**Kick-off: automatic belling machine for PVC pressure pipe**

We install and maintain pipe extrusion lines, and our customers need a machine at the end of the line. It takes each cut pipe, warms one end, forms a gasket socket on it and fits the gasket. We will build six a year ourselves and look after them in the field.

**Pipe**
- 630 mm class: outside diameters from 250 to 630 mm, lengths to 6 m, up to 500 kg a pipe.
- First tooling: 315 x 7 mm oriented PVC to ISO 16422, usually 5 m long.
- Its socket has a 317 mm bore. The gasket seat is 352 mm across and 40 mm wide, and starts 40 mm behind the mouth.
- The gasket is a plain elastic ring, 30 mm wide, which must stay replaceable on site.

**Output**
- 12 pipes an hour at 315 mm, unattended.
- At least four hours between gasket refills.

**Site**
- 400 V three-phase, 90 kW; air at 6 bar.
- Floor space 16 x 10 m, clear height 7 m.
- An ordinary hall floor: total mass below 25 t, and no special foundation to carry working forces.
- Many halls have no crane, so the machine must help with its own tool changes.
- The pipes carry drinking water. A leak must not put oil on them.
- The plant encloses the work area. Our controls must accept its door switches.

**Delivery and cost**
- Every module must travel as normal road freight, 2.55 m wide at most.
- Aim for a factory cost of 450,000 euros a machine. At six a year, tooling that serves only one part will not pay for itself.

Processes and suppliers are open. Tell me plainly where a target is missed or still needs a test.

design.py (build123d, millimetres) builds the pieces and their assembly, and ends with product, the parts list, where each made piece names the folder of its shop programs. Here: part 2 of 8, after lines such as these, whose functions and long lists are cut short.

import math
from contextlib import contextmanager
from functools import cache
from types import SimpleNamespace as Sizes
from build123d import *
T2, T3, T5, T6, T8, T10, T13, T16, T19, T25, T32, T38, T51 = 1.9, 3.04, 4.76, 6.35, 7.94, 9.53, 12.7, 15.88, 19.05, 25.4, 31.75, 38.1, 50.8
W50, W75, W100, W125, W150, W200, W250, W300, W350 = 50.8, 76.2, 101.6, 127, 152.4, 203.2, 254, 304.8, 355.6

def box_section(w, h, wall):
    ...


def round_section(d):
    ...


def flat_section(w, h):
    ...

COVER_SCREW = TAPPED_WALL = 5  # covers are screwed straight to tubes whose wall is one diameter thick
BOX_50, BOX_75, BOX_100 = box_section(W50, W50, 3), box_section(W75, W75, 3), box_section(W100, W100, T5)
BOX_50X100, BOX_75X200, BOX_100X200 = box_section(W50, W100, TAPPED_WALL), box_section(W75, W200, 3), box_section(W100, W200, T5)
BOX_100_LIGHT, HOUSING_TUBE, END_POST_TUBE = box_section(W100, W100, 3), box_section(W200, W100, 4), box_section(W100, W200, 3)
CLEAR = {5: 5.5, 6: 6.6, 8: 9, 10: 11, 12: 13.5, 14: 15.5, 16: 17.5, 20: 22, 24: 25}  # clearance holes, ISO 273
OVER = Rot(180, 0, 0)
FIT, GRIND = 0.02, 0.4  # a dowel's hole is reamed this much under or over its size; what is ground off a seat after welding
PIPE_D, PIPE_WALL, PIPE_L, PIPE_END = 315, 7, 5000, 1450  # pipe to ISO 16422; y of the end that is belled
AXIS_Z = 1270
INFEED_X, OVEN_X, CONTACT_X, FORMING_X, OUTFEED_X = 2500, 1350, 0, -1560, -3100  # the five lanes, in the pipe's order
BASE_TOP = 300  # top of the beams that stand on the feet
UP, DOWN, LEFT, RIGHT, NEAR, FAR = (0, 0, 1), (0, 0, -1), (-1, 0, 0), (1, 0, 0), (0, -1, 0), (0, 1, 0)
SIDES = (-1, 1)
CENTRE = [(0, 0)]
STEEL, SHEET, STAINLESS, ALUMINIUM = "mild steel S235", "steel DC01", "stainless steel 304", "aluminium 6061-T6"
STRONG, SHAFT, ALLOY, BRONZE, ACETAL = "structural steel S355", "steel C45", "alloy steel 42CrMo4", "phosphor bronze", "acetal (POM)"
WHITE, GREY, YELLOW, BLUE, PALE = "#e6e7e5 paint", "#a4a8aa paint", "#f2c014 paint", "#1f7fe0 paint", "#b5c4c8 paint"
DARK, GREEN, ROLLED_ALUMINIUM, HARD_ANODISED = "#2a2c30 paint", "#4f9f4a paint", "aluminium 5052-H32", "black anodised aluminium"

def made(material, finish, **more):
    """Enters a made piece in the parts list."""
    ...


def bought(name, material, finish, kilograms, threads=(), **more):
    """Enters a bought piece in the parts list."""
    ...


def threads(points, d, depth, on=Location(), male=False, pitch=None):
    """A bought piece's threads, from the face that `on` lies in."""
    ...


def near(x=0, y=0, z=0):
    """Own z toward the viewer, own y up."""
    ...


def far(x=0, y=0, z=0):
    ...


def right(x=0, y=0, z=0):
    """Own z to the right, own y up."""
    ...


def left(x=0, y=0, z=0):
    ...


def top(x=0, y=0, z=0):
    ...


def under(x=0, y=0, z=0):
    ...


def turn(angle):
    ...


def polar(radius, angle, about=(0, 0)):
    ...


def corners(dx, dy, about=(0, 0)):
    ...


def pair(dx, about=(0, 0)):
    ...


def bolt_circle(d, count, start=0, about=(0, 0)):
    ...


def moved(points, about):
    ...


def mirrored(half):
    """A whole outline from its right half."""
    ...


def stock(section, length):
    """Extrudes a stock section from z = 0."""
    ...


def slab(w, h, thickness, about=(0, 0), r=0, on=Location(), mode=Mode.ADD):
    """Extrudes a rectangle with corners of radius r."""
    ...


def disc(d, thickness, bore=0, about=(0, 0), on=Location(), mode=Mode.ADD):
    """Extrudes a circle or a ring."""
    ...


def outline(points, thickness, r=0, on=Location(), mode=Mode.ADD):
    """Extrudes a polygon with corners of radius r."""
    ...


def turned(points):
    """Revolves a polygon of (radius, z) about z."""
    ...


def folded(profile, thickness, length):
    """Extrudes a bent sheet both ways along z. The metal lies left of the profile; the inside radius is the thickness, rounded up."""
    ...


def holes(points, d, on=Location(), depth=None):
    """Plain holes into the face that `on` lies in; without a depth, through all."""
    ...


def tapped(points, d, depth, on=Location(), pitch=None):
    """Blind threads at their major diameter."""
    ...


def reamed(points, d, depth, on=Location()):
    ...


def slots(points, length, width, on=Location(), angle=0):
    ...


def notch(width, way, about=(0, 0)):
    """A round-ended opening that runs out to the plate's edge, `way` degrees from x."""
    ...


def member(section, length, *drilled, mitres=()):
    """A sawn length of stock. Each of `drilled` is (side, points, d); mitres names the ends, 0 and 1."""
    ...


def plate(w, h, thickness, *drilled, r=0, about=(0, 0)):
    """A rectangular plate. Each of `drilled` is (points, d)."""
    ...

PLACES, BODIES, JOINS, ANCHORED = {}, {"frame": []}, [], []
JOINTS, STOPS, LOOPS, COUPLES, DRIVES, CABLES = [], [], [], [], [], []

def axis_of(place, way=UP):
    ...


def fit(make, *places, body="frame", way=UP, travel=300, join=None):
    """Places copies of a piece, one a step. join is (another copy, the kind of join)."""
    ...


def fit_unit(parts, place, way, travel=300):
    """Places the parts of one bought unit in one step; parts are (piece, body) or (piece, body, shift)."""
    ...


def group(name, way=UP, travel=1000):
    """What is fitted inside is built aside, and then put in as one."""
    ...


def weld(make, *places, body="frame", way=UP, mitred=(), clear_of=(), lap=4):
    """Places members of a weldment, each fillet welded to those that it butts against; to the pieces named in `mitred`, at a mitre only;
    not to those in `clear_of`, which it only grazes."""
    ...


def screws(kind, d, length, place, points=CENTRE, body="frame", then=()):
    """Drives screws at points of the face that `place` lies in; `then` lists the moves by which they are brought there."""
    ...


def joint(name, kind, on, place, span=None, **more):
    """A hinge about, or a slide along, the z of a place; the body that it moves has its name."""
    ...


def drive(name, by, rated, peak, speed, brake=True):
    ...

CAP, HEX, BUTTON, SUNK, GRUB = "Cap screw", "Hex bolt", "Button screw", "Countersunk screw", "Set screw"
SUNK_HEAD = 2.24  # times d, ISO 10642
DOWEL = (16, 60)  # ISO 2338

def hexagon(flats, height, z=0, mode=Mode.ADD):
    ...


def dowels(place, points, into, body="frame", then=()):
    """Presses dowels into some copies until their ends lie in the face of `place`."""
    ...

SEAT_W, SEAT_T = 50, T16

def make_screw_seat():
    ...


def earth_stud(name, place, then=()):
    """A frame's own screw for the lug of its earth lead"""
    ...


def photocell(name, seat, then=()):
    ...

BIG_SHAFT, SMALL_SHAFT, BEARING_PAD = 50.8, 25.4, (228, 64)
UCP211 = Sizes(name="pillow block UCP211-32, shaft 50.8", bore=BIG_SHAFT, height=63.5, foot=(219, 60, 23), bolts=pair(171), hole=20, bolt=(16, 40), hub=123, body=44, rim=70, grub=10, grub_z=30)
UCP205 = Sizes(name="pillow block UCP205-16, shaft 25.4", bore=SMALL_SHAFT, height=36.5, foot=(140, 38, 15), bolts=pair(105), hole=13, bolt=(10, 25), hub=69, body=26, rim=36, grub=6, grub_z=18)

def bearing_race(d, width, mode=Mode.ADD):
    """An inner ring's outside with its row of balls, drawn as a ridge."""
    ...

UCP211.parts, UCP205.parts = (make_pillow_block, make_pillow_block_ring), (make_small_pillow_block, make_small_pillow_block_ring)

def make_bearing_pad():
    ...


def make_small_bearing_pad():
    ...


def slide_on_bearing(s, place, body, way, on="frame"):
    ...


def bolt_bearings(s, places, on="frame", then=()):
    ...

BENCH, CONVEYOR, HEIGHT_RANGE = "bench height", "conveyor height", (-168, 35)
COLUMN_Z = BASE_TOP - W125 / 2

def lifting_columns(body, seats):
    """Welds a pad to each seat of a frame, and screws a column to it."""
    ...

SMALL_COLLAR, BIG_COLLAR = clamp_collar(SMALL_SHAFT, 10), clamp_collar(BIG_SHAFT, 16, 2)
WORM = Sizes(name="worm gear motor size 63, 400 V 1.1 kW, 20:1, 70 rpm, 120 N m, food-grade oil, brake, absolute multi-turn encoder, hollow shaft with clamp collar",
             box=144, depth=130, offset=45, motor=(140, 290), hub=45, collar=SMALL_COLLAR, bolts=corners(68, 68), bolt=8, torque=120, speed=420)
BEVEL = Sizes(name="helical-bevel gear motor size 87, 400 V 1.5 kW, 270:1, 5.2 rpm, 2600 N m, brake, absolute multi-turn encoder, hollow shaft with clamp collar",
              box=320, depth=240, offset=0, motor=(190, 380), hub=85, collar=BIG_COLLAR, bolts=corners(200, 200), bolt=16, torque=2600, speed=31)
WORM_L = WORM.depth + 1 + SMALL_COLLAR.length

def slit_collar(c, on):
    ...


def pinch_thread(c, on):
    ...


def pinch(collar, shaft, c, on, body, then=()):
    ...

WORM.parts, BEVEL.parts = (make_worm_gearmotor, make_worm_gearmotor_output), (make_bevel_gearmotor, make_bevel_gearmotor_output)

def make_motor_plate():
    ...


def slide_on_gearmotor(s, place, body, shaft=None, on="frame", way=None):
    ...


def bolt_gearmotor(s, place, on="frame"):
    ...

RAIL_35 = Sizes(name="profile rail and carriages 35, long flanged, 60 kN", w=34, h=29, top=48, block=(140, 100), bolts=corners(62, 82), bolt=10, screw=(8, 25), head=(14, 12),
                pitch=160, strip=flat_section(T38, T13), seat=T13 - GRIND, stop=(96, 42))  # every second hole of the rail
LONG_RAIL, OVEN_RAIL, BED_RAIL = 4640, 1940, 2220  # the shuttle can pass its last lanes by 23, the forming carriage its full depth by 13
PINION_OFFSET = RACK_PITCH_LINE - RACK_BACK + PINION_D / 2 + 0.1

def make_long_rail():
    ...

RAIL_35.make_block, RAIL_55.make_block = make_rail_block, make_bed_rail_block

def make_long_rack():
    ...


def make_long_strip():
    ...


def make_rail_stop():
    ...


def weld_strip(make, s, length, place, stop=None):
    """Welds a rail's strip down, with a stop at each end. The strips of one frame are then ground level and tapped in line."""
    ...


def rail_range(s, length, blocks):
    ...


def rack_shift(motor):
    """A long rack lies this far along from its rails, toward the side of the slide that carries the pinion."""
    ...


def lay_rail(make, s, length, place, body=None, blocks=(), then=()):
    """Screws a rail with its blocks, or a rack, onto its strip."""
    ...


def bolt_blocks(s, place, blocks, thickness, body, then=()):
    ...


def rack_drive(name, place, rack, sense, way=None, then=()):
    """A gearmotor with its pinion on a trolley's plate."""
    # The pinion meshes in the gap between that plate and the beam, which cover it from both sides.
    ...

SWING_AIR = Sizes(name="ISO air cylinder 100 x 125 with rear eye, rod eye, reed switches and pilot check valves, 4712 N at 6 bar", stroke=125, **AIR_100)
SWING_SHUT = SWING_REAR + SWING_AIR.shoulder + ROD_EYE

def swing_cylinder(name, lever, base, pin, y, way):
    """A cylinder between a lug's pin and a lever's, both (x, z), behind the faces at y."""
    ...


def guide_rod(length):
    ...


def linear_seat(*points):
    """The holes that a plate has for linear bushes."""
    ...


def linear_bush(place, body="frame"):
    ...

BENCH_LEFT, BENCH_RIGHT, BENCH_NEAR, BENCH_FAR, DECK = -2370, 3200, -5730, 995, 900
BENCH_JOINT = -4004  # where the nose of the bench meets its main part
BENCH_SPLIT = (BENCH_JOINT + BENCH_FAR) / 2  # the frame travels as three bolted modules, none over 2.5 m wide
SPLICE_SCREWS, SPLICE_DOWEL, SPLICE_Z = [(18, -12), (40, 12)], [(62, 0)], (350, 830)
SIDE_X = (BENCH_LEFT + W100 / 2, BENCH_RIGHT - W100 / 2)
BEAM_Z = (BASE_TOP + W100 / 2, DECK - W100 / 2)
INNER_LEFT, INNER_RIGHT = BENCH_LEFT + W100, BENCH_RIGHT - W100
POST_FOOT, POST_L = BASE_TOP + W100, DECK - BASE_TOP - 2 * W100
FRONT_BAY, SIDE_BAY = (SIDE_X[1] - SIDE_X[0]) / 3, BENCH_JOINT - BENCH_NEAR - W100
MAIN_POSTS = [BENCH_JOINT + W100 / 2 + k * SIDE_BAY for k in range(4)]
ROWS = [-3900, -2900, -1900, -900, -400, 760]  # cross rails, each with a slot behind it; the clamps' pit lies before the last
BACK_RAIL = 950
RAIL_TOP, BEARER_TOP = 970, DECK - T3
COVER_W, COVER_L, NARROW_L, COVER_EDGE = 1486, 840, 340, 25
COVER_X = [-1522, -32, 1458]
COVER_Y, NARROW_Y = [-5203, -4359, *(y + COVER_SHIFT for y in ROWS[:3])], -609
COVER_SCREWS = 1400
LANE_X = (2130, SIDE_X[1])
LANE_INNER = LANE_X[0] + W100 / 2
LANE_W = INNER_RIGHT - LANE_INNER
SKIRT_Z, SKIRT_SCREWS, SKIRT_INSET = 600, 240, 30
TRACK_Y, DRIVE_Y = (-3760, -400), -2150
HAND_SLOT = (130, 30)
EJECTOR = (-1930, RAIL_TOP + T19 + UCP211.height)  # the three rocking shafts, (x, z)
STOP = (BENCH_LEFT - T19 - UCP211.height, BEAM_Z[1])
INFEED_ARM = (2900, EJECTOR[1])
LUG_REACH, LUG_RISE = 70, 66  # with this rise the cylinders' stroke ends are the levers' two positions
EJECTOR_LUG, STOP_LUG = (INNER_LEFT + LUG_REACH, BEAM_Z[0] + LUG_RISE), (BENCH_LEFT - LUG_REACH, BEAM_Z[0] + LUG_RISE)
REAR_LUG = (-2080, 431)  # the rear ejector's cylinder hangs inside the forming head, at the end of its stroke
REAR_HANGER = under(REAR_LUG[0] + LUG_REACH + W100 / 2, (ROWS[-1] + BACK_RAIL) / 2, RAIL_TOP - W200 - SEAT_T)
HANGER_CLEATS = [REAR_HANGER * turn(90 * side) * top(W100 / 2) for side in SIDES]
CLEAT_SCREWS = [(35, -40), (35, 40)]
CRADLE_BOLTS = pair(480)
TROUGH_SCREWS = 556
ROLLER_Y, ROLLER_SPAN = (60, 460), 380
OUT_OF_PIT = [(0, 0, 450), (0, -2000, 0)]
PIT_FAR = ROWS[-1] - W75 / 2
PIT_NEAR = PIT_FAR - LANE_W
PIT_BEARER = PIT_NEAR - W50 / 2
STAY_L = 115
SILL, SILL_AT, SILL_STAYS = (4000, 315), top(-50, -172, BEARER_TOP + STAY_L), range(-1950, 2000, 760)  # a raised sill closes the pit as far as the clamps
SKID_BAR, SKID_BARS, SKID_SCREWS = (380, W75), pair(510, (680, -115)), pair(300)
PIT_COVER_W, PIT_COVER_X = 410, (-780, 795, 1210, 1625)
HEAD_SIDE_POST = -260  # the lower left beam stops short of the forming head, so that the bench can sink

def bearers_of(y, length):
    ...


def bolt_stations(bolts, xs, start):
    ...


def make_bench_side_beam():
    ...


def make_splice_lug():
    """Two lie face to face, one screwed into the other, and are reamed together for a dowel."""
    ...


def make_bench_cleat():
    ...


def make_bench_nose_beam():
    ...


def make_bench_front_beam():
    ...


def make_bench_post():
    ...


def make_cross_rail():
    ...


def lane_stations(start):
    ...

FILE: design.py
@made(STEEL, WHITE)
def make_deck_bearer():
    return member(BOX_50X100, INNER_RIGHT - INNER_LEFT, (UP, bolt_stations(pair(COVER_SCREWS), COVER_X, INNER_LEFT) + lane_stations(INNER_LEFT), COVER_SCREW))


@made(STEEL, WHITE)
def make_pit_sill():
    return plate(*SILL, T5, ([p for about in SKID_BARS for p in moved(SKID_SCREWS, about)], COVER_SCREW), r=10)


@made(STEEL, YELLOW)
def make_skid_bar():
    """Takes the knock of a warm pipe end that droops on its way between the ovens."""
    return plate(*SKID_BAR, T5, (SKID_SCREWS, CLEAR[COVER_SCREW]), r=6)


@made(SHEET, DARK)
def make_pit_cover():
    return plate(PIT_COVER_W, PIT_FAR - PIT_NEAR, T3)


@made(STEEL, WHITE)
def make_cylinder_lug():
    with BuildPart() as part:
        outline([(-LUG_REACH, -LUG_RISE - 32), (20, -24), (-20, 24), (-LUG_REACH, 32 - LUG_RISE)], T19)
        disc(64, T19)
        holes(CENTRE, 16)
    return part.part


RAMP_HIGH, RAMP_LOW = (-2050, 1098), (-2500, 985)  # under the running strip
RAMP_STRIP = flat_section(T38, T6)


@made(STEEL, WHITE)
def make_ramp():
    toe = RAMP_LOW[0] - RAMP_HIGH[0]
    with BuildPart() as part:
        outline([(0, -65), (0, RAMP_HIGH[1] - RAIL_TOP), (toe, RAMP_LOW[1] - RAIL_TOP), (toe, -2), (-310, -2), (-310, -65)], T10)
    return part.part


@made(STEEL, WHITE)
def make_ramp_strip():
    return member(RAMP_STRIP, round(math.dist(RAMP_HIGH, RAMP_LOW)))


# ---------------------------------------------------------------- Covers, skirts and cradles

COVER_PROFILE = [(T3 - COVER_W / 2, -30), (T3 - COVER_W / 2, 0), (COVER_W / 2 - T3, 0), (COVER_W / 2 - T3, -30)]


def deck_cover(length):
    with BuildPart() as part:
        folded(COVER_PROFILE, T3, length)
        for corner in corners(COVER_W, length):  # the flanges stop short of the bearers
            slab(20, 120, 60, corner, on=near(y=10), mode=Mode.SUBTRACT)
        slots(pair(820), *HAND_SLOT, far(), 90)
        holes(corners(COVER_SCREWS, length - 2 * COVER_EDGE), CLEAR[COVER_SCREW], far())
    return part.part


@made(SHEET, WHITE)
def make_deck_cover():
    return deck_cover(COVER_L)


@made(SHEET, WHITE)
def make_narrow_deck_cover():
    return deck_cover(NARROW_L)


def skirt_screws(bay):
    return corners(bay - 2 * SKIRT_INSET, SKIRT_SCREWS)


def skirt(bay, relieved=False):
    width, height = round(bay) - 30, 520
    with BuildPart() as part:
        slab(width, height, T2, r=6)
        slots(pair(860), *HAND_SLOT)
        holes(skirt_screws(bay), CLEAR[COVER_SCREW])
        if relieved:  # for the bearing pads and the cylinders' lugs
            for corner in pair(width, (0, height / 2)):
                slab(50, 256, T2, corner, mode=Mode.SUBTRACT)
            slab(width, 224, T2, (0, -height / 2), mode=Mode.SUBTRACT)
    return part.part


@made(SHEET, WHITE)
def make_front_skirt():
    return skirt(FRONT_BAY)


@made(SHEET, WHITE)
def make_side_skirt():
    return skirt(SIDE_BAY)


@made(SHEET, WHITE)
def make_stop_side_skirt():
    return skirt(SIDE_BAY, relieved=True)


VEE_ANGLE, VEE_HALF = 15, 220
VEE_Z = AXIS_Z - PIPE_D / 2 / math.cos(math.radians(VEE_ANGLE))
VEE_RISE = VEE_HALF * math.tan(math.radians(VEE_ANGLE))
SEAT_TOP = RAIL_TOP + SEAT_T
CRADLE_FOOT = SEAT_TOP + T10
ROLLER_D, ROLLER_W = 30, 14
ROLLER_LOW = AXIS_Z - math.sqrt(((PIPE_D + ROLLER_D) / 2) ** 2 - 40 ** 2) - CRADLE_FOOT
CRADLE_ROLLERS = mirrored([(40, ROLLER_LOW), (115, ROLLER_LOW + 18), (190, ROLLER_LOW + 48)])


def vee_frame(height, window_low):
    """A V on two legs; height is that of the V's root."""
    with BuildPart() as part:
        outline(mirrored([(VEE_HALF, 0), (VEE_HALF, height + VEE_RISE), (0, height)]), T10)
        outline(mirrored([(165, window_low), (165, height - 15), (0, height - 60)]), T10, 5, mode=Mode.SUBTRACT)
    return part.part


@made(STEEL, WHITE)
def make_cradle_foot():
    return plate(520, 60, T10, (CRADLE_BOLTS, CLEAR[10]), r=6)


@made(STEEL, WHITE)
def make_vee_cradle():
    return vee_frame(VEE_Z - CRADLE_FOOT, 25)


@made(STEEL, WHITE)
def make_roller_cradle():
    with BuildPart() as part:
        outline(mirrored([(VEE_HALF, 0), (VEE_HALF, ROLLER_LOW + 70), *((x, z + 12) for x, z in CRADLE_ROLLERS[2::-1]), (0, ROLLER_LOW + 6)]), T13)
        holes(CRADLE_ROLLERS, 10)
    return part.part


@bought("stud track roller 30 x 14, M10, needle bearing, sealed", "bearing steel", "blackened steel", 0.08, threads(CENTRE, 10, 12, male=True))
def make_cradle_roller():
    with BuildPart() as part:
        turned([(0, -12), (5, -12), (5, 0), (9, 0), (9, 1), (ROLLER_D / 2, 1), (ROLLER_D / 2, 1 + ROLLER_W), (0, 1 + ROLLER_W)])
        hexagon(6, -5, 1 + ROLLER_W, Mode.SUBTRACT)
    return part.part


# ---------------------------------------------------------------- Rocking shafts: ejectors, padded stops, infeed arms

SHAFT_BAR, SMALL_BAR = round_section(BIG_SHAFT), round_section(SMALL_SHAFT)  # bright shafting h9, only oiled, so that the bearings slide along it
HUB = 52
LEVER_PIN, PIN_MOUTH = (12, 90), near(0, -HUB, T19 / 2)  # a hardened pin, tight in lever and shaft, carries 3200 N m at 560 MPa in double shear
PIN_SEAT, PIN_DEPTH = LEVER_PIN[0] - FIT, HUB + LEVER_PIN[1] / 2
EJECTOR_ARM_Y, EJECTOR_TAIL_Y, INFEED_ARM_Y = -70, 64, 104  # rear faces, from the row
EJECTOR_PIN, STOP_PIN = (-275, -79), (-98, 113)
EJECTOR_DRIVEN = ROWS[1:3]
STOP_Y = [-3820, -2820, -1820, -820, -360, 100, 560]
PAD_EDGE = ((HUB, 85), (-120, 330))
PAD_SEAT = Plane(((PAD_EDGE[0][0] + PAD_EDGE[1][0]) / 2, (PAD_EDGE[0][1] + PAD_EDGE[1][1]) / 2, T19 / 2), x_dir=(PAD_EDGE[1][0] - HUB, PAD_EDGE[1][1] - PAD_EDGE[0][1], 0),
                 z_dir=(PAD_EDGE[1][1] - PAD_EDGE[0][1], HUB - PAD_EDGE[1][0], 0)).location
PAD_SCREWS = pair(170)
ARM_SWING = 42  # here the infeed arms lie under the trough; raised, they hold the pipe in their crook for the shuttle's blades
LANE_MOTOR_Y, SHAFT_JOINT = 3300, 1080
MUFF_HALVES = [top(z=-BIG_COLLAR.length), top()]
EJECTOR_SHAFT = Sizes(ends=(-4010, -340), arms=[y + EJECTOR_ARM_Y for y in ROWS[:5]], tails=[y + EJECTOR_TAIL_Y for y in EJECTOR_DRIVEN], bearings=ROWS[:5])
REAR_EJECTOR_SHAFT = Sizes(ends=(668, 960), arms=[ROWS[5] + EJECTOR_ARM_Y], tails=[ROWS[5] + EJECTOR_TAIL_Y], bearings=[ROWS[5], BACK_RAIL])
STOP_SHAFT = Sizes(ends=(-4000, 960), arms=STOP_Y, tails=[], bearings=MAIN_POSTS)
INFEED_SHAFT = Sizes(ends=(-3950, SHAFT_JOINT), arms=[y + INFEED_ARM_Y for y in ROWS], tails=[], bearings=ROWS)
LANE_SHAFT = (SHAFT_JOINT + 2, LANE_MOTOR_Y + BEVEL.depth + BIG_COLLAR.length + 5)


def rocking_shaft(s):
    """Bright bar h9, only oiled so that the bearings slide along it, and reamed across for the levers' pins."""
    with BuildPart() as part:
        stock(SHAFT_BAR, s.ends[1] - s.ends[0])
        holes([(0, s.ends[1] - y + T19 / 2) for y in s.arms + s.tails], PIN_SEAT, near())
    return part.part


def lever_hub():
    holes(CENTRE, BIG_SHAFT + 0.4)
    reamed(CENTRE, PIN_SEAT, PIN_DEPTH, PIN_MOUTH)


@bought("pull dowel ISO 8735 12 m6 x 90, hardened to 60 HRC", "bearing steel", "ground steel", 0.075)
def make_lever_pin():
    r, length = LEVER_PIN[0] / 2, LEVER_PIN[1]
    with BuildPart() as part:
        turned([(0, 0), (r - 0.5, 0), (r, 2), (r, length), (3, length), (3, length - 12), (0, length - 12)])
    return part.part


@made(SHAFT, "bright steel")
def make_ejector_shaft():
    return rocking_shaft(EJECTOR_SHAFT)


@made(SHAFT, "blackened steel")
def make_rear_ejector_shaft():
    return rocking_shaft(REAR_EJECTOR_SHAFT)


@made(SHAFT, "bright steel")
def make_stop_shaft():
    return rocking_shaft(STOP_SHAFT)


@made(SHAFT, "bright steel")
def make_infeed_shaft():
    return rocking_shaft(INFEED_SHAFT)


@made(SHAFT, "bright steel")
def make_lane_shaft():
    return member(SHAFT_BAR, LANE_SHAFT[1] - LANE_SHAFT[0])


@bought("rigid clamp coupling, bore 50.8, 4800 N m", "steel", "zinc steel", 13, [t for half in MUFF_HALVES for t in pinch_thread(BIG_COLLAR, half)])
def make_shaft_muff():
    with BuildPart() as part:
        for half in MUFF_HALVES:
            slit_collar(BIG_COLLAR, half)
        holes(CENTRE, BIG_SHAFT)
    return part.part


@made(STEEL, YELLOW)
def make_ejector_arm():
    x, z = FORMING_X - EJECTOR[0], VEE_Z - EJECTOR[1]
    with BuildPart() as part:
        outline([(-110, -HUB), (130, -HUB), (130, z - 15), (x, z - 75), (x + VEE_HALF - 30, z - 20), (x + VEE_HALF - 30, -HUB), (x + VEE_HALF, -HUB),
                 (x + VEE_HALF, z + VEE_RISE), (x, z), (x - VEE_HALF, z + VEE_RISE), (-110, 56)], T19, 8)
        lever_hub()
    return part.part


@made(STRONG, YELLOW)
def make_ejector_crank():
    x, z = EJECTOR_PIN
    with BuildPart() as part:
        outline([(HUB, -HUB), (HUB, HUB), (-HUB, HUB), (x - 30, z + 25), (x - 30, z - 30), (x + 30, z - 30), (-HUB, -HUB)], T19, 12)
        lever_hub()
        holes([EJECTOR_PIN], 16)
    return part.part


@made(STEEL, YELLOW)
def make_stop_arm():
    with BuildPart() as part:
        outline([(HUB, -HUB), *PAD_EDGE, (-145, 312), (-135, 95), (-HUB, -HUB)], T19, 10)
        lever_hub()
        holes([STOP_PIN], 16)
        tapped(PAD_SCREWS, 8, 18, PAD_SEAT)
    return part.part


@made(ACETAL, "#22b08a plastic")
def make_stop_pad():
    with BuildPart() as part:
        slab(280, 70, T13, r=15)
        with Locations(*[(x, y, T13) for x, y in PAD_SCREWS]):
            CounterSinkHole(CLEAR[8] / 2, SUNK_HEAD * 8 / 2, counter_sink_angle=90)
    return part.part


@made(STEEL, YELLOW)
def make_infeed_arm():
    with BuildPart() as part:
        outline([(HUB, -HUB), (HUB, HUB), (-150, 68), (-325, 62), (-470, 290), (-555, 240), (-395, -25), (-120, -HUB)], T19, 20)
        lever_hub()
    return part.part


def dress_shaft(make, make_arm, s, axis, body):
    """Threads levers and bearings onto a shaft from one end; gives the shaft's name and the bearings' places."""
    at = lambda y: near(axis[0], y, axis[1])
    seat = turn(90 if axis == STOP else 0)
    shaft = fit(make, at(s.ends[1]), body=body, way=FAR)
    parts = [*((y, make_arm) for y in s.arms), *((y, make_ejector_crank) for y in s.tails), *((y, None) for y in s.bearings)]
    for y, lever in sorted(parts, key=lambda part: -part[0]):
        if lever is None:
            slide_on_bearing(UCP211, at(y) * seat, body, NEAR)
            continue
        arm = fit(lever, at(y), body=body, way=NEAR)
        JOINS.append([fit(make_lever_pin, at(y) * PIN_MOUTH * top(z=-PIN_DEPTH), body=body, way=DOWN, join=(shaft, "press")), arm, "press"])
        if lever is make_stop_arm:
            fit(make_stop_pad, at(y) * PAD_SEAT, body=body)
            screws(SUNK, 8, 25, at(y) * PAD_SEAT * top(z=T13), PAD_SCREWS, body)
    return shaft, [at(y) * seat for y in s.bearings]


# ---------------------------------------------------------------- Infeed lane

LANE_START, LANE_LEG_Y = BACK_RAIL + W75 / 2 + SEAT_T, 3400
LANE_CLEATS = [near(x, LANE_START + T10, RAIL_TOP - W200 / 2) * turn(angle) for x, angle in ((LANE_INNER, 0), (INNER_RIGHT, 180))]
LANE_Y = [1935, 2779]
TROUGH_PROFILE = [(-295, 0), (-255, 0), (-255, 165), (0, 88), (255, 165), (255, 0), (295, 0)]
STRIP_W, STRIP_L, STRIP_Z, STRIP_LIP = 435, 2976, 1128, 10  # one flush strip covers the arms' shaft, hubs and bearings from end to end
STRIP_X, STRIP_JOINTS = BENCH_RIGHT - STRIP_W / 2, [BENCH_NEAR + k * STRIP_L for k in range(4)]
STRIP_NOSE = [(BENCH_NEAR - 4, DECK - STRIP_Z), (BENCH_NEAR - 4, 0), (STRIP_JOINTS[1], 0)]
WINDOW, WINDOW_X, WINDOW_LAP = (160, 300), 2945, 14
WINDOW_Y = [-5490, -4375, -3935, -2410, -1900, -370, 115, 755, 1290]
STRIP_RIB_X, STRIP_RIB_W, STRIP_SCREWS = 2945, 270, pair(220)
STRIP_RIB_Y = [-5598, -4754, -3754, -2964, -1754, -964, -221, 560, 1540, 2384, 3174]
GUARD_Y, GUARD_LOW, GUARD_TOP, GUARD_DOOR = 3225, 1140, 2380, (460, 2180)  # the door's width, and the height of its lintel
GUARD_X = (LANE_X[0] - 12.5, 2950)
GUARD_BOLTS = [(x, GUARD_Y + 45) for x in LANE_X]
ROLLER_Z = BEARER_TOP + T13 + UCP205.height
CONE_PROFILE = [(SMALL_SHAFT / 2 + 0.03, 0), (47, 0), (84, 120), (84, 150), (SMALL_SHAFT / 2 + 0.03, 150)]
CONE_SCREW = right(SMALL_SHAFT / 2 + 50, 0, 135)
MOTOR_REACH = W50 / 2 + STAY_L + T19  # from a small pillow block to its gearmotor
LANE_PHOTOCELLS = {"arrival": far(INFEED_X, bearers_of(LANE_Y[1], COVER_L)[1] + W50 / 2, DECK - 45),  # the belt slows at the first and stops at the second
                   "pipe tail": near(INFEED_X, bearers_of(LANE_Y[0], COVER_L)[0] - W50 / 2, DECK - 45)}
LANE_STATION = right(BENCH_RIGHT, 1300, BEAM_Z[1] - 35)  # a stop button
ROLLER_MOTOR_X = INFEED_X - ROLLER_SPAN / 2 - MOTOR_REACH
ROLLER_SHAFT = (ROLLER_MOTOR_X - WORM_L, INFEED_X + ROLLER_SPAN / 2 + 30)


@made(STEEL, WHITE)
def make_lane_bearer():
    return member(BOX_50X100, LANE_W, (UP, lane_stations(LANE_INNER), COVER_SCREW))


@made(STEEL, WHITE)
def make_lane_motor_plate():
    start, end, deck = LANE_INNER - INFEED_ARM[0], INNER_RIGHT - INFEED_ARM[0], DECK - INFEED_ARM[1]
    with BuildPart() as part:
        outline([(start, deck - 160), (end, deck - 160), (end, deck), (140, 135), (-140, 135), (-170, deck), (start, deck)], T19)
        notch(60, 90)
        slab(120, 160, T19, (INFEED_X - INFEED_ARM[0], deck), 15, mode=Mode.SUBTRACT)
        holes(BEVEL.bolts, CLEAR[16])
    return part.part


def trough(length):
    with BuildPart() as part:
        folded(TROUGH_PROFILE, T2, length)
        holes(corners(TROUGH_SCREWS, length - 2 * COVER_EDGE), CLEAR[COVER_SCREW], far())
    return part.part


@made(STAINLESS, "brushed stainless steel")
def make_trough():
    return trough(COVER_L)


@made(STAINLESS, "brushed stainless steel")
def make_short_trough():
    return trough(NARROW_L)


def on_strip(k, xs, ys):
    """Those points that lie on the strip's length k, as seen on its sheet."""
    return [(-y, x - STRIP_X) for x in xs for y in ys if STRIP_JOINTS[k] < y < STRIP_JOINTS[k + 1]]


def strip_screws(k):
    return on_strip(k, [STRIP_RIB_X + x for x, _ in STRIP_SCREWS], STRIP_RIB_Y)


def cover_strip(k):
    face = top() if k else far()
    with BuildPart() as part:
        if k:
            slab(STRIP_L, STRIP_W, T2, (-STRIP_JOINTS[k] - STRIP_L / 2, 0))
        else:
            folded(STRIP_NOSE, T2, STRIP_W)
        for about in on_strip(k, [WINDOW_X], WINDOW_Y):
            slab(*WINDOW, T2, about, 10, face, Mode.SUBTRACT)
        holes(strip_screws(k), CLEAR[COVER_SCREW], face)
    return part.part


@made(SHEET, PALE)
def make_near_cover_strip():
    return cover_strip(0)


@made(SHEET, PALE)
def make_middle_cover_strip():
    return cover_strip(1)


@made(SHEET, PALE)
def make_far_cover_strip():
    return cover_strip(2)


@made(SHEET, PALE)
def make_strip_wall():
    return plate(STRIP_L, STRIP_Z - DECK, T2)


@made("acrylic", "#2f353b plastic")
def make_strip_window():
    return plate(*(side + 2 * WINDOW_LAP for side in WINDOW), 3, r=10)


@made(STEEL, WHITE)
def make_strip_rib():
    height = STRIP_Z - BEARER_TOP
    with BuildPart() as part:
        slab(STRIP_RIB_W, height, T10, (0, height / 2))
        slab(STRIP_RIB_W - 80, 2 * (height - 45), T10, (0, height), 20, mode=Mode.SUBTRACT)
        tapped(STRIP_SCREWS, COVER_SCREW, 12, far(0, height, T10 / 2))
    return part.part


@made(ALUMINIUM, "aluminium")
def make_roller_cone():
    with BuildPart() as part:
        turned(CONE_PROFILE)
        disc(12, 100, on=right(z=CONE_SCREW.position.Z), mode=Mode.SUBTRACT)
    return part.part


@made(SHAFT, "zinc steel")
def make_roller_shaft():
    return member(SMALL_BAR, ROLLER_SHAFT[1] - ROLLER_SHAFT[0])


@made(STEEL, WHITE)
def make_motor_stay():
    return member(BOX_50, STAY_L)


# ---------------------------------------------------------------- Transfer shuttle but for its blades

TRACK_TUBE, TRACK_COLUMNS = box_section(W150, W125, T5), (-2050, 470, 2880)
TRACK_MID = (INFEED_X + FORMING_X) / 2
TROLLEY_Z = BASE_TOP + RAIL_35.seat + RAIL_35.top
TROLLEY_TOP = TROLLEY_Z + T19
TROLLEY_BLOCKS, TROLLEY_GAUGE, LIFT_GAUGE = 400, 620, 360
BUSH_INSET, JACK_INSET = 180, 370
LIFT_GUIDES, LIFT_ROD_L = pair(170, (0, BUSH_INSET)), 361  # rods and screws clear the floor with both lift and bench at their lowest
LIFT_TOP, LIFT_ENDS, LIFT_CARRY = 610, (-3854, -330), 120
BLADE_Y = 58
TRAVERSE_MOTOR = (450, PINION_OFFSET)
DRIVE_PLATE_NEAR = -90
JACK = Sizes(name="bevel gear ball screw jack 40 x 40, 1:1, 25 kN, with stop collar and limit switches; one of each gear hand", height=155, case=86, input=45, bolts=corners(150, 90), screw=(40, LIFT_ROD_L), socket=(90, 130))
JACK_COLLAR = far(0, JACK.socket[1] - SMALL_COLLAR.length, JACK.input)
JACK_Y = (TRACK_Y[0] + JACK_INSET, TRACK_Y[1] - JACK_INSET)
LIFT_RANGE = (TROLLEY_TOP + JACK.height + 0.2 - LIFT_TOP, LIFT_CARRY + 5)
TRAY_W, SHUTTLE_TRAY_X, SHUTTLE_TRAY_Z, SHUTTLE_CHAIN_Y = 180, -680, BASE_TOP - W125 + 9, DRIVE_Y + 140


@made(STEEL, WHITE)
def make_track_beam():
    return member(TRACK_TUBE, BENCH_RIGHT - BENCH_LEFT)


@made(STEEL, YELLOW)
def make_trolley_end_plate():
    blocks = [(x + dx, dy) for x, _ in pair(TROLLEY_BLOCKS) for dx, dy in RAIL_35.bolts]
    jack = [(x, y + JACK_INSET) for x, y in JACK.bolts]
    return plate(740, 520, T19, (blocks, CLEAR[10]), *linear_seat(*LIFT_GUIDES), ([(0, JACK_INSET)], 46), (jack, 12), r=15, about=(0, 190))


@made(STEEL, YELLOW)
def make_trolley_drive_plate():
    motor = [(TRAVERSE_MOTOR[0] + x, TRAVERSE_MOTOR[1] + y) for x, y in WORM.bolts]
    return plate(900, 250, T19, ([TRAVERSE_MOTOR], 30), (motor, CLEAR[8]), r=15, about=(80, DRIVE_PLATE_NEAR + 125))


@made(STEEL, YELLOW)
def make_trolley_beam():
    return member(BOX_100_LIGHT, TRACK_Y[1] - TRACK_Y[0] + 100)


@made(STEEL, YELLOW)
def make_lift_motor_plate():
    with BuildPart() as part:
        slab(160, 110, T19, (0, 55 - JACK.input))
        notch(30, 90)
        holes(WORM.bolts, CLEAR[8])
    return part.part


@made(STEEL, YELLOW)
def make_lift_beam():
    return member(BOX_75, LIFT_ENDS[1] - LIFT_ENDS[0])


@made(STEEL, YELLOW)
def make_lift_plate():
    return plate(400, 290, T19, ([*LIFT_GUIDES, (0, JACK_INSET)], CLEAR[16]), r=15, about=(0, (BUSH_INSET + JACK_INSET) / 2))


@made(STEEL, YELLOW)
def make_lift_blade():
    return vee_frame(VEE_Z - LIFT_TOP, 90)


@made("hardened shaft steel", "ground steel")
def make_lift_guide_rod():
    return guide_rod(LIFT_ROD_L)


@made(SHAFT, "bright steel")
def make_line_shaft():
    return member(SMALL_BAR, JACK_Y[1] - JACK_Y[0] - 2 * JACK.socket[0])


@bought(JACK.name, "cast iron", BLUE, 9)
def make_jack_housing():
    with BuildPart() as part:
        slab(180, 120, 16, r=12)
        slab(120, 120, JACK.case, r=12)
        disc(80, JACK.height)
        holes(CENTRE, JACK.screw[0] + 0.1)
        holes(JACK.bolts, CLEAR[12])
        disc(30.1, 60, on=far(z=JACK.input), mode=Mode.SUBTRACT)
        with Locations(far(0, 42, JACK.input)):
            bearing_race(30.1, 20, Mode.SUBTRACT)
    return part.part


@bought(JACK.name, "steel", "bright steel", 1, pinch_thread(SMALL_COLLAR, JACK_COLLAR))
def make_jack_input():
    with BuildPart() as part:
        disc(30, 45, on=far(0, JACK.screw[0] / 2 + 0.1, JACK.input))
        with Locations(far(0, 42, JACK.input)):
            bearing_race(30, 20)
        disc(45, JACK_COLLAR.position.Y - 65, on=far(0, 65, JACK.input))
        slit_collar(SMALL_COLLAR, JACK_COLLAR)
        holes(CENTRE, SMALL_SHAFT, far(0, JACK.socket[1], JACK.input), JACK.socket[1] - JACK.socket[0])
    return part.part


@bought(JACK.name, "bearing steel", "bright steel", 3.5, threads(CENTRE, 16, 32))
def make_jack_screw():
    with BuildPart() as part:
        disc(JACK.screw[0], -JACK.screw[1])
        disc(JACK.screw[0] + 4, TROLLEY_TOP - LIFT_TOP + JACK.screw[1] - LIFT_RANGE[1] - 0.2, on=top(z=-JACK.screw[1]))  # stop collar
        holes(CENTRE, 16, depth=32)
    return part.part


@bought(JACK.name, "cast iron", BLUE, 9)
def make_reverse_jack_housing():
    """The jacks' inputs face each other on one shaft. This one has its bevel wheel above its pinion, the other below, so both lift together."""
    return make_jack_housing()


def cleats(y):
    return top(INNER_LEFT, y, BASE_TOP + SEAT_T), top(INNER_RIGHT, y, BASE_TOP + SEAT_T) * turn(180)

def build_shuttle():
    blocks = [OVEN_X - TRACK_MID + x for x, _ in pair(TROLLEY_BLOCKS)]
    for k, y in enumerate([*TRACK_Y, DRIVE_Y]):
        seat = top(TRACK_MID, y, BASE_TOP) * (rack_shift(TRAVERSE_MOTOR) if y == DRIVE_Y else Location())
        with group(f"track {k + 1}"):
            weld(make_track_beam, right(BENCH_LEFT, y, COLUMN_Z))
            weld_strip(make_long_strip, RAIL_35, LONG_RAIL, seat, make_rail_stop if y in TRACK_Y else None)
            if y == DRIVE_Y:
                weld(make_chain_tray, top(SHUTTLE_TRAY_X, y + (W150 + TRAY_W) / 2, SHUTTLE_TRAY_Z) * turn(90), way=FAR)
            weld(make_screw_seat, *[cleat * Pos(*p, -SEAT_T) for cleat in cleats(y) for p in CLEAT_SCREWS])
            if y in TRACK_Y:
                lifting_columns(BENCH, [(near, far)[k](x, y + SIDES[k] * W150 / 2, COLUMN_Z) for x in TRACK_COLUMNS])
        if y in TRACK_Y:
            lay_rail(make_long_rail, RAIL_35, LONG_RAIL, seat, "traverse", blocks)
    rack = lay_rail(make_long_rack, RAIL_35, LONG_RAIL, seat)
    joint("traverse", "slide", "frame", right(OVEN_X, DRIVE_Y, TROLLEY_Z), rail_range(RAIL_35, LONG_RAIL, blocks), after={"lift": LIFT_CARRY, "infeed arms": ARM_SWING})
    joint("lift", "slide", "traverse", top(OVEN_X, DRIVE_Y, LIFT_TOP), LIFT_RANGE)
    ends = [top(OVEN_X, TRACK_Y[0]), top(OVEN_X, TRACK_Y[1]) * turn(180)]
    motor_place = near(OVEN_X, DRIVE_Y + DRIVE_PLATE_NEAR, TROLLEY_TOP + JACK.input)
    joint("line shaft", "hinge", "traverse", motor_place)
    with group("trolley"):
        weld(make_trolley_drive_plate, top(OVEN_X, DRIVE_Y, TROLLEY_Z), body="traverse")
        weld(make_trolley_beam, *[far(OVEN_X + x, TRACK_Y[0] - 50, TROLLEY_TOP + W100 / 2) for x, _ in pair(TROLLEY_GAUGE)], body="traverse")
        weld(make_trolley_end_plate, *[end * top(z=TROLLEY_Z) for end in ends], body="traverse", way=DOWN)
        weld(make_lift_motor_plate, motor_place * top(z=-T19), body="traverse")
        rack_drive("traverse", top(OVEN_X + TRAVERSE_MOTOR[0], DRIVE_Y + TRAVERSE_MOTOR[1], TROLLEY_TOP), rack, -1)
        for guide in [end * Pos(*about) for end in ends for about in LIFT_GUIDES]:
            linear_bush(guide * top(z=TROLLEY_TOP), "traverse")
    for y in TRACK_Y:
        bolt_blocks(RAIL_35, top(TRACK_MID, y, BASE_TOP), blocks, T19, "traverse")
    with group("lift drive"):
        shaft = fit(make_line_shaft, far(OVEN_X, JACK_Y[0] + JACK.socket[0], TROLLEY_TOP + JACK.input), body="line shaft")
        motor = slide_on_gearmotor(WORM, motor_place, "line shaft", shaft, "traverse")
        jacks = []
        for end, housing in zip(ends, (make_jack_housing, make_reverse_jack_housing)):
            jack = fit_unit([(housing, "traverse"), (make_jack_input, "line shaft"), (make_jack_screw, "lift", top(z=LIFT_TOP - TROLLEY_TOP))], end * top(0, JACK_INSET, TROLLEY_TOP), axis_of(end, NEAR))
            pinch(jack[1], shaft, SMALL_COLLAR, end * top(0, JACK_INSET, TROLLEY_TOP) * JACK_COLLAR, "line shaft")
            jacks.append(jack)
    COUPLES.append({"follows": "line shaft", "drive": "lift", "ratio": 360 / 40, "between": jacks[0][1:], "unit": True})  # the other jack joins the same two bodies at the same ratio
    drive("lift", motor, 16000, 25000, 47)
    bolt_gearmotor(WORM, motor_place, "traverse")
    for end in ends:
        screws(CAP, 12, 30, end * top(0, JACK_INSET, TROLLEY_TOP + 16), JACK.bolts, "traverse")
    with group("lift frame"):
        landing = weld(make_lift_plate, ends[0] * top(z=LIFT_TOP), body="lift")
        weld(make_lift_beam, *[far(OVEN_X + x, LIFT_ENDS[0], LIFT_TOP - W75 / 2) for x, _ in pair(LIFT_GAUGE)], body="lift", way=DOWN)
        weld(make_lift_plate, ends[1] * top(z=LIFT_TOP), body="lift")
        weld(make_lift_blade, *[near(OVEN_X, y + BLADE_Y, LIFT_TOP) for y in ROWS[:5]], body="lift")
        for end in ends:
            fit(make_lift_guide_rod, *[end * under(*about, LIFT_TOP) for about in LIFT_GUIDES], body="lift", way=DOWN)
            screws(CAP, 16, 40, end * top(z=LIFT_TOP + T19), LIFT_GUIDES, "lift")
    STOPS.extend({"joint": "lift", "at": end, "between": [copy, jacks[0][0]]} for end, copy in zip(LIFT_RANGE, (landing, jacks[0][2])))
    for end in ends:
        screws(CAP, 16, 40, end * top(0, JACK_INSET, LIFT_TOP + T19), body="lift")


def weld_bench_module(start, end):
    """All of the bench's frame that lies between two values of y."""
    def here(ys):
        return [y for y in ys if start < y < end]

    front_y, lug_z = BENCH_NEAR + W100 / 2, BEAM_Z[0]
    for z in BEAM_Z:
        if start == BENCH_NEAR:
            weld(make_bench_front_beam, right(BENCH_LEFT, front_y, z) * turn(-90))
            weld(make_bench_nose_beam, *[near(x, end, z) * turn(90 * side) for x, side in zip(SIDE_X, SIDES)])
        elif (end, z) == (BENCH_FAR, lug_z):
            weld(make_bench_side_beam, far(SIDE_X[1], start, z))
            weld(make_oven_bed_tie, *[face(SIDE_X[0], start + BED_GAUGE - W150, z) for face in (near, far)])
        else:
            weld(make_bench_side_beam, *[far(x, start, z) for x in SIDE_X])
        if z == lug_z:
            for y in here([front_y]):
                weld(make_bench_post, top(SIDE_X[0], y, POST_FOOT), top(SIDE_X[1], y, POST_FOOT) * turn(90))
                weld(make_bench_post, *[top(SIDE_X[0] + k * FRONT_BAY, y, POST_FOOT) for k in (1, 2)])
            for x, side, last in zip(SIDE_X, SIDES, (HEAD_SIDE_POST, MAIN_POSTS[3])):
                for y in here([front_y + SIDE_BAY, *MAIN_POSTS[:3], last]):
                    weld(make_bench_post, top(x, y, POST_FOOT) * turn(90 * side))
    for y in here([*TRACK_Y, DRIVE_Y]):
        weld(make_bench_cleat, *cleats(y), way=DOWN)
    for y in here([*ROWS, BACK_RAIL]):
        weld(make_cross_rail, right(INNER_LEFT, y, RAIL_TOP - W200 / 2), clear_of="Bench post")
        weld(make_bearing_pad, top(EJECTOR[0], y, RAIL_TOP))
    for y in here([*(b for y in COVER_Y for b in bearers_of(y, COVER_L)), *bearers_of(NARROW_Y, NARROW_L), PIT_BEARER]):
        weld(make_deck_bearer, right(INNER_LEFT, y, BEARER_TOP - W100 / 2))
    for y in here(MAIN_POSTS):
        weld(make_bearing_pad, left(BENCH_LEFT, y, STOP[1]) * turn(90), way=LEFT)
    for y in here(STOP_Y[:4]):
        weld(make_cylinder_lug, far(STOP_LUG[0], y - T19, STOP_LUG[1]), way=LEFT)
    for y in here(EJECTOR_SHAFT.tails):
        weld(make_cylinder_lug, near(EJECTOR_LUG[0], y, EJECTOR_LUG[1]), way=RIGHT)
    slope = math.degrees(math.atan2(RAMP_HIGH[1] - RAMP_LOW[1], RAMP_HIGH[0] - RAMP_LOW[0]))
    for y in here(ROWS):
        weld(make_bearing_pad, top(INFEED_ARM[0], y, RAIL_TOP))
        weld(make_screw_seat, *[top(x + dx, y, RAIL_TOP) for x in (CONTACT_X, OVEN_X) for dx, _ in CRADLE_BOLTS])
        weld(make_ramp, near(RAMP_HIGH[0], y - W75 / 2, RAIL_TOP))
        weld(make_ramp_strip, Pos(RAMP_LOW[0], y - (W75 + T10) / 2, RAMP_LOW[1]) * Rot(0, -slope, 0) * right(z=T6 / 2))
    if end == BENCH_FAR:
        weld(make_screw_seat, *[cleat * Pos(*p, -SEAT_T) for cleat in HANGER_CLEATS for p in CLEAT_SCREWS], way=DOWN)
        weld(make_pit_cover, *[top(x, (PIT_NEAR + PIT_FAR) / 2, BEARER_TOP - 15) for x in PIT_COVER_X], lap=T2)
        weld(make_motor_stay, *[top(x, PIT_BEARER, BEARER_TOP) for x in SILL_STAYS])
        weld(make_pit_sill, SILL_AT)
        weld(make_screw_seat, *[cleat * Pos(*p, T10) for cleat in LANE_CLEATS for p in CLEAT_SCREWS], way=FAR)
        weld(make_lane_bearer, *[far(x, PIT_NEAR, BEARER_TOP - W100 / 2) * turn(180) for x in (INFEED_X - ROLLER_SPAN / 2, INFEED_X + ROLLER_SPAN / 2, STRIP_RIB_X)])
        weld(make_motor_stay, *[right(ROLLER_MOTOR_X + T19, y, BEARER_TOP - W100 / 2) for y in ROLLER_Y])
        weld(make_motor_plate, *[right(ROLLER_MOTOR_X, y, ROLLER_Z) for y in ROLLER_Y])
        weld(make_small_bearing_pad, *[top(INFEED_X + x, y, BEARER_TOP) * turn(90) for x, _ in pair(ROLLER_SPAN) for y in ROLLER_Y])
        earth_stud("bench", far(INFEED_X - 100, BACK_RAIL + W75 / 2, RAIL_TOP - W200 / 2))
    weld_strip_ribs(start, end)


def weld_strip_ribs(start, end):
    weld(make_strip_rib, *[near(STRIP_RIB_X, y + T10 / 2, BEARER_TOP) for y in STRIP_RIB_Y + STRIP_JOINTS[1:3] if start < y < end])


def splices(y):
    return [near(x, y, z) * turn(angle) for x, angle in ((INNER_LEFT, 0), (INNER_RIGHT, 180)) for z in SPLICE_Z]


def build_bench_frame():
    cuts, waiting = (BENCH_FAR, BENCH_SPLIT, BENCH_JOINT, BENCH_NEAR), []
    for k, (end, start) in enumerate(zip(cuts, cuts[1:])):
        lugs_behind = list(zip(splices(end), waiting))
        with group(f"bench module {k + 1}", [(0, 0, 420), (0, -2500, 0), (0, 0, 1000)] if end == BENCH_FAR else UP):
            weld_bench_module(start, end)
            mates = [weld(make_splice_lug, place, way=FAR) for place, _ in lugs_behind]
            waiting = [weld(make_splice_lug, place * OVER, way=NEAR) for place in splices(start) if start != BENCH_NEAR]
        for (place, lug), mate in zip(lugs_behind, mates):
            way_out = [axis_of(place, (150, 0, 0)), (0, 0, 900)]
            screws(CAP, 10, 25, place * top(z=T13), SPLICE_SCREWS, then=way_out)
            dowels(place * top(z=DOWEL[1] - T13), SPLICE_DOWEL, [lug, mate], then=way_out)
        for y in (*TRACK_Y, DRIVE_Y):
            for cleat, side in zip(cleats(y), SIDES):
                if start < y < end:
                    screws(CAP, 10, 20, cleat * top(z=T10), CLEAT_SCREWS, then=[(0, 0, 150), (400 * side, 0, 0)])


def build_cradles():
    for k, y in enumerate(ROWS):
        with group(f"vee cradle {k + 1}"):
            weld(make_cradle_foot, top(CONTACT_X, y, SEAT_TOP))
            weld(make_vee_cradle, near(CONTACT_X, y + T10 / 2, CRADLE_FOOT))
        with group(f"roller cradle {k + 1}"):
            back = near(OVEN_X, y, CRADLE_FOOT)
            weld(make_cradle_foot, top(OVEN_X, y, SEAT_TOP))
            weld(make_roller_cradle, back)
            fit_unit([(make_cradle_roller, "frame", under(*p)) for p in CRADLE_ROLLERS], back, FAR)
        for x in (CONTACT_X, OVEN_X):
            screws(CAP, 10, 20, top(x, y, CRADLE_FOOT), CRADLE_BOLTS, then=OUT_OF_PIT * (y == ROWS[-1]))


def swing_and_arm(axis, pin, base):
    """How far a cylinder turns its lever until the rod is in, and its shortest lever arm on the way, in metres."""
    a, b = math.dist(axis, pin), math.dist(axis, base)
    ends = [(math.acos((a * a + b * b - c * c) / (2 * a * b)), c) for c in (math.dist(pin, base), SWING_SHUT)]
    return math.floor(10 * math.degrees(ends[0][0] - ends[1][0])) / 10, min(a * b * math.sin(angle) / c for angle, c in ends) / 1000


def build_rear_hanger():
    with group("rear hanger", [(0, 0, -200), (0, 300, 0), (0, 0, 1000)]):
        weld(make_head_rear_post, REAR_HANGER * top(z=-160))
        weld(make_cylinder_lug, far(REAR_LUG[0], REAR_EJECTOR_SHAFT.tails[0] - T19, REAR_LUG[1]), way=LEFT)
        weld(make_bench_cleat, *HANGER_CLEATS)
    for cleat in HANGER_CLEATS:
        screws(CAP, 10, 20, cleat * top(z=T10), CLEAT_SCREWS, then=[(300, 0, 0), (0, 400, 0), (0, 0, 1000)])


def build_rocker(name, make, make_arm, s, axis, lever_pin, base, levers):
    [pin] = moved([lever_pin], axis)
    swing, arm = swing_and_arm(axis, pin, base)
    with group(name + " shaft", LEFT if axis == STOP else UP):
        _, bearings = dress_shaft(make, make_arm, s, axis, name)
    bolt_bearings(UCP211, bearings, then=OUT_OF_PIT * (s is REAR_EJECTOR_SHAFT))
    joint(name, "hinge", "frame", near(axis[0], s.bearings[0], axis[1]), (0, swing))
    for k, y in enumerate(levers):
        cylinder = swing_cylinder(f"{name} cylinder {k + 1}", name, base, pin, y, [(-500, 0, 0)] if axis == STOP else [(150, 0, 0), (0, 0, -290), (0, 300, 0), (0, 0, 1200)])
    drive(name, cylinder, *(int(len(levers) * force * arm) for force in (SWING_AIR.pull, SWING_AIR.push)), 30)


def build_infeed():
    with group("lane frame", [(0, 50, 0), (0, 0, 100), (1500, 0, 0)]):
        weld(make_lane_motor_plate, near(INFEED_ARM[0], LANE_MOTOR_Y, INFEED_ARM[1]))
        weld(make_bench_side_beam, *[far(x, LANE_START, BEAM_Z[1]) for x in LANE_X])
        weld(make_lane_bearer, *[right(LANE_INNER, b, BEARER_TOP - W100 / 2) for y in LANE_Y for b in bearers_of(y, COVER_L)])
        weld(make_bench_cleat, *LANE_CLEATS, way=NEAR)
        weld_strip_ribs(LANE_START, LANE_MOTOR_Y)
        weld(make_screw_seat, *[top(*p, DECK) for p in GUARD_BOLTS])
        weld(make_head_rear_post, *[under(x, LANE_LEG_Y, DECK - W100) for x in LANE_X], way=DOWN)
        earth_stud("lane", near(LANE_X[1], LANE_LEG_Y - W100 / 2, SKIRT_Z))
        for seat in LANE_PHOTOCELLS.values():
            weld(make_screw_seat, seat)
        weld(make_station_plate, LANE_STATION, way=RIGHT)
        lifting_columns(BENCH, [far(x, LANE_LEG_Y + W100 / 2, COLUMN_Z) for x in LANE_X])
    for cleat in LANE_CLEATS:
        screws(CAP, 10, 20, cleat * OVER, CLEAT_SCREWS, then=[(0, 0, 400)])
    for name, seat in LANE_PHOTOCELLS.items():
        photocell(name, seat, [(0, 0, 600)])
    stop_station("lane", LANE_STATION)
    motor_place = far(INFEED_ARM[0], LANE_MOTOR_Y, INFEED_ARM[1]) * turn(180)
    muff = near(INFEED_ARM[0], SHAFT_JOINT, INFEED_ARM[1])
    with group("infeed arm shafts"):
        shaft = fit(make_lane_shaft, far(INFEED_ARM[0], LANE_SHAFT[0], INFEED_ARM[1]), body="infeed arms")
        motor = slide_on_gearmotor(BEVEL, motor_place, "infeed arms", shaft)
        coupling = fit(make_shaft_muff, muff, body="infeed arms", way=NEAR)
        with group("bench infeed shaft", NEAR):
            other, bearings = dress_shaft(make_infeed_shaft, make_infeed_arm, INFEED_SHAFT, INFEED_ARM, "infeed arms")
        for half, held in zip(MUFF_HALVES, (shaft, other)):
            pinch(coupling, held, BIG_COLLAR, muff * half, "infeed arms")
    bolt_bearings(UCP211, bearings)
    bolt_gearmotor(BEVEL, motor_place)
    joint("infeed arms", "hinge", "frame", bearings[0], (0, ARM_SWING))
    drive("infeed arms", motor, BEVEL.torque, 3200, BEVEL.speed)
    for k, y in enumerate(ROLLER_Y):
        name, motor_place = f"infeed roller {k + 1}", left(ROLLER_MOTOR_X, y, ROLLER_Z) * turn(180)
        cones = [face(INFEED_X, y, ROLLER_Z) for face in (left, right)]
        with group(name):
            shaft = fit(make_roller_shaft, right(ROLLER_SHAFT[0], y, ROLLER_Z), body=name)
            for cone in cones:
                fit(make_roller_cone, cone, body=name, way=axis_of(cone))
                screws(GRUB, 12, 50, cone * CONE_SCREW, body=name)
                slide_on_bearing(UCP205, cone * top(z=ROLLER_SPAN / 2), name, axis_of(cone))
        bolt_bearings(UCP205, [cone * top(z=ROLLER_SPAN / 2) for cone in cones])
        drive(name, slide_on_gearmotor(WORM, motor_place, name, shaft, way=[(-170, 0, 0), (0, -200 * SIDES[k], 0), (60, 0, 0), (0, 0, 800)]), WORM.torque, 200, WORM.speed)
        bolt_gearmotor(WORM, motor_place)
        joint(name, "hinge", "frame", cones[1])


def build_covers():
    strips = [*((y, COVER_L) for y in COVER_Y), (NARROW_Y, NARROW_L)]
    for y, length in strips:
        for x in COVER_X:
            fit(make_deck_cover if length == COVER_L else make_narrow_deck_cover, near(x, y, BEARER_TOP), way=[(0, 0, 2), (950, 0, 0), (0, 0, 400)] if x == COVER_X[0] else UP)
            screws(BUTTON, COVER_SCREW, 10, top(x, y, DECK), corners(COVER_SCREWS, length - 2 * COVER_EDGE))
    for about in SKID_BARS:
        fit(make_skid_bar, SILL_AT * top(*about, T5), way=[(0, 0, 300), (0, -1000, 0)])
        screws(BUTTON, COVER_SCREW, 10, SILL_AT * top(*about, 2 * T5), SKID_SCREWS)


def build_lane_covers():
    strips = [*((y, COVER_L) for y in COVER_Y + LANE_Y), (NARROW_Y, NARROW_L)]
    for y, length in strips:
        fit(make_trough if length == COVER_L else make_short_trough, near(INFEED_X, y, BEARER_TOP))
        screws(BUTTON, COVER_SCREW, 10, top(INFEED_X, y, BEARER_TOP + T2), corners(TROUGH_SCREWS, length - 2 * COVER_EDGE))
    sheet = top(STRIP_X, 0, STRIP_Z) * turn(-90)
    for k, make in enumerate((make_near_cover_strip, make_middle_cover_strip, make_far_cover_strip)):
        with group(f"cover strip {k + 1}"):
            strip = weld(make, sheet if k else right(STRIP_X, 0, STRIP_Z))
            weld(make_strip_wall, left(BENCH_RIGHT - STRIP_LIP, STRIP_JOINTS[k] + STRIP_L / 2, (STRIP_Z + DECK) / 2), way=DOWN, lap=1)  # stitched from inside
            fit(make_strip_window, *[sheet * under(*about) for about in on_strip(k, [WINDOW_X], WINDOW_Y)], way=DOWN, join=(strip, "glue"))
        screws(BUTTON, COVER_SCREW, 10, sheet * top(z=T2), strip_screws(k))


def build_skirts():
    nose, bays = (BENCH_NEAR + BENCH_JOINT) / 2, [y + SIDE_BAY / 2 for y in MAIN_POSTS[:3]]
    panels = [*((make_front_skirt, FRONT_BAY, near(SIDE_X[0] + (k + 0.5) * FRONT_BAY, BENCH_NEAR, SKIRT_Z)) for k in range(3)),
              *((make_side_skirt, SIDE_BAY, right(BENCH_RIGHT, y, SKIRT_Z)) for y in (nose, *bays)),
              *((make_side_skirt if y == nose else make_stop_side_skirt, SIDE_BAY, left(BENCH_LEFT, y, SKIRT_Z)) for y in (nose, *bays[:2]))]
    for make, bay, place in panels:
        fit(make, place, way=axis_of(place))
        screws(BUTTON, COVER_SCREW, 10, place * top(z=T2), skirt_screws(bay))


def build_bench():
    build_shuttle()
    build_bench_frame()
    build_skirts()
    build_rocker("ejectors", make_ejector_shaft, make_ejector_arm, EJECTOR_SHAFT, EJECTOR, EJECTOR_PIN, EJECTOR_LUG, EJECTOR_SHAFT.tails)
    build_rocker("rear ejector", make_rear_ejector_shaft, make_ejector_arm, REAR_EJECTOR_SHAFT, EJECTOR, EJECTOR_PIN, REAR_LUG, REAR_EJECTOR_SHAFT.tails)
    build_rocker("stops", make_stop_shaft, make_stop_arm, STOP_SHAFT, STOP, STOP_PIN, STOP_LUG, STOP_Y[:4])
    build_covers()
    build_infeed()
    build_cradles()
    build_lane_covers()
    build_lane_guard()


# ---------------------------------------------------------------- Head frames: one for the forming station and one for the contact oven

HEAD_W, HEAD_TOP, HEAD_NEAR, HOUSING_FAR, HEAD_FAR = 1540, 3270, -130, 3780, 6000
TIERS = [HEAD_TOP - (3.5 - k) * W200 for k in range(4)]  # the housing is four tubes high
HOUSING_LOW = HEAD_TOP - 4 * W200
WALL_X, HEAD_INNER = (HEAD_W - W100) / 2, HEAD_W - 2 * W100
SILL_X, SILL_INNER = (HEAD_W - W150) / 2, HEAD_W - 2 * W150
HEAD_POSTS = (2080, HOUSING_FAR - W200 / 2, HEAD_FAR - W200 / 2)
HEAD_FEET, BED_TIES = (320, 3780, 5880), (1400, 2080, 3780, 5880)  # no foot holds the girder down at the first post, so the clamp's force stays in the frame
SILL_SPLICE, GIRDER, GIRDER_NEAR = 3900, box_section(W100, W300, T6), 1010  # sill and girder close the clamp's 120 kN to the posts
REAR_SILL_L, REAR_SILL_FEET = HEAD_FAR - SILL_SPLICE, (HEAD_FAR - HEAD_FEET[2], HEAD_FEET[2] - SILL_SPLICE)
CHEEK_X, CHEEK_ENDS = WALL_X - W100 / 2 - T13, (50, 1500)  # a cheek on each sill carries the girder's depth on to the pedestal, and takes its thrust
SENSOR_HOLDER = 55
HEAD_STATION = far(FORMING_X + WALL_X, HEAD_FAR, 1200)  # a stop button

# Clamps
CLAMP_L, CLAMP_Y = 650, 325
UPPER_OPEN, LOWER_OPEN = 610, 300
FACE_R, ADAPTER_R, SEAT_R = 535, 400, 315  # the adapter's seat takes 630 mm pipe
RIB_R, RIB_BORE, LUG_X, SHELF_TOP, BRIDGE_TOP = 520, 325, 555, 190, 480
RIB_GAP = CLAMP_L - 2 * (T38 + T19)
ROD_X, ROD_PITCH, ROD_BAR = 450, 320, round_section(W100)
ROD_POINTS = corners(2 * ROD_X, ROD_PITCH)
UPPER_ROD_L, LOWER_ROD_L = 1970, 740
SPLIT_GAP = 1  # each half can go this far past the pipe's diameter, and so squeezes it
FACE_SCREWS, ADAPTER_SCREWS = [polar(470, a) for a in (45, 135)], [polar(360, a) for a in (12, 62, 118, 168)]
LINER_ANGLES, LINER_SEAT, LINER_BACK = (28, 90, 152), 378, SEAT_R + 12  # three webs, edge-on to the front, carry the shell and leave the arch open
LINING_T, SHELL_ARC, SHELL_L = 3, 179, 400  # a lined shell grips deep in the clamp: 100 kN press with 0.8 MPa, and hold 160 kN at a friction of 0.8
SHELL_R = PIPE_D / 2 + LINING_T
BUSH_FLANGE, BUSH_BOLTS, BUSH_SEAT = 17, bolt_circle(148, 4, 45), (174, 124, 19)  # the seat's bore is H7, the bush g6
BUSH_PROFILE = [(W100 / 2 + 0.05, -85), (BUSH_SEAT[1] / 2 - FIT, -85), (BUSH_SEAT[1] / 2 - FIT, 0), (85, 0), (85, BUSH_FLANGE), (W100 / 2 + 0.05, BUSH_FLANGE)]
PEDESTAL_Z, PEDESTAL_SHELF, PEDESTAL_GAP = 640, 374, 500  # each lower rod runs in two bushes, in the top and in the shelf
PEDESTAL_RODS = [(0, side * ROD_PITCH / 2) for side in SIDES]
ROD_LOCK_L = 120

BIG_JACK = Sizes(name="electric cylinder, roller screw, 120 kN, stroke 620, 400 V 7.5 kW servo motor with brake and encoder", stroke=620, square=200, length=880, motor=(180, 480), rod=80,
                 tip=HOUSING_LOW + T32 + ROD_LOCK_L - AXIS_Z - UPPER_OPEN - BRIDGE_TOP, bolts=corners(150, 150), bolt=20)
SMALL_JACK = Sizes(name="electric cylinder, roller screw, 50 kN, stroke 310, 400 V 3 kW servo motor with brake and encoder", stroke=310, square=130, length=480, motor=(120, 280), rod=50,
                   tip=AXIS_Z - LOWER_OPEN - SHELF_TOP - PEDESTAL_Z, bolts=corners(96, 96), bolt=12)
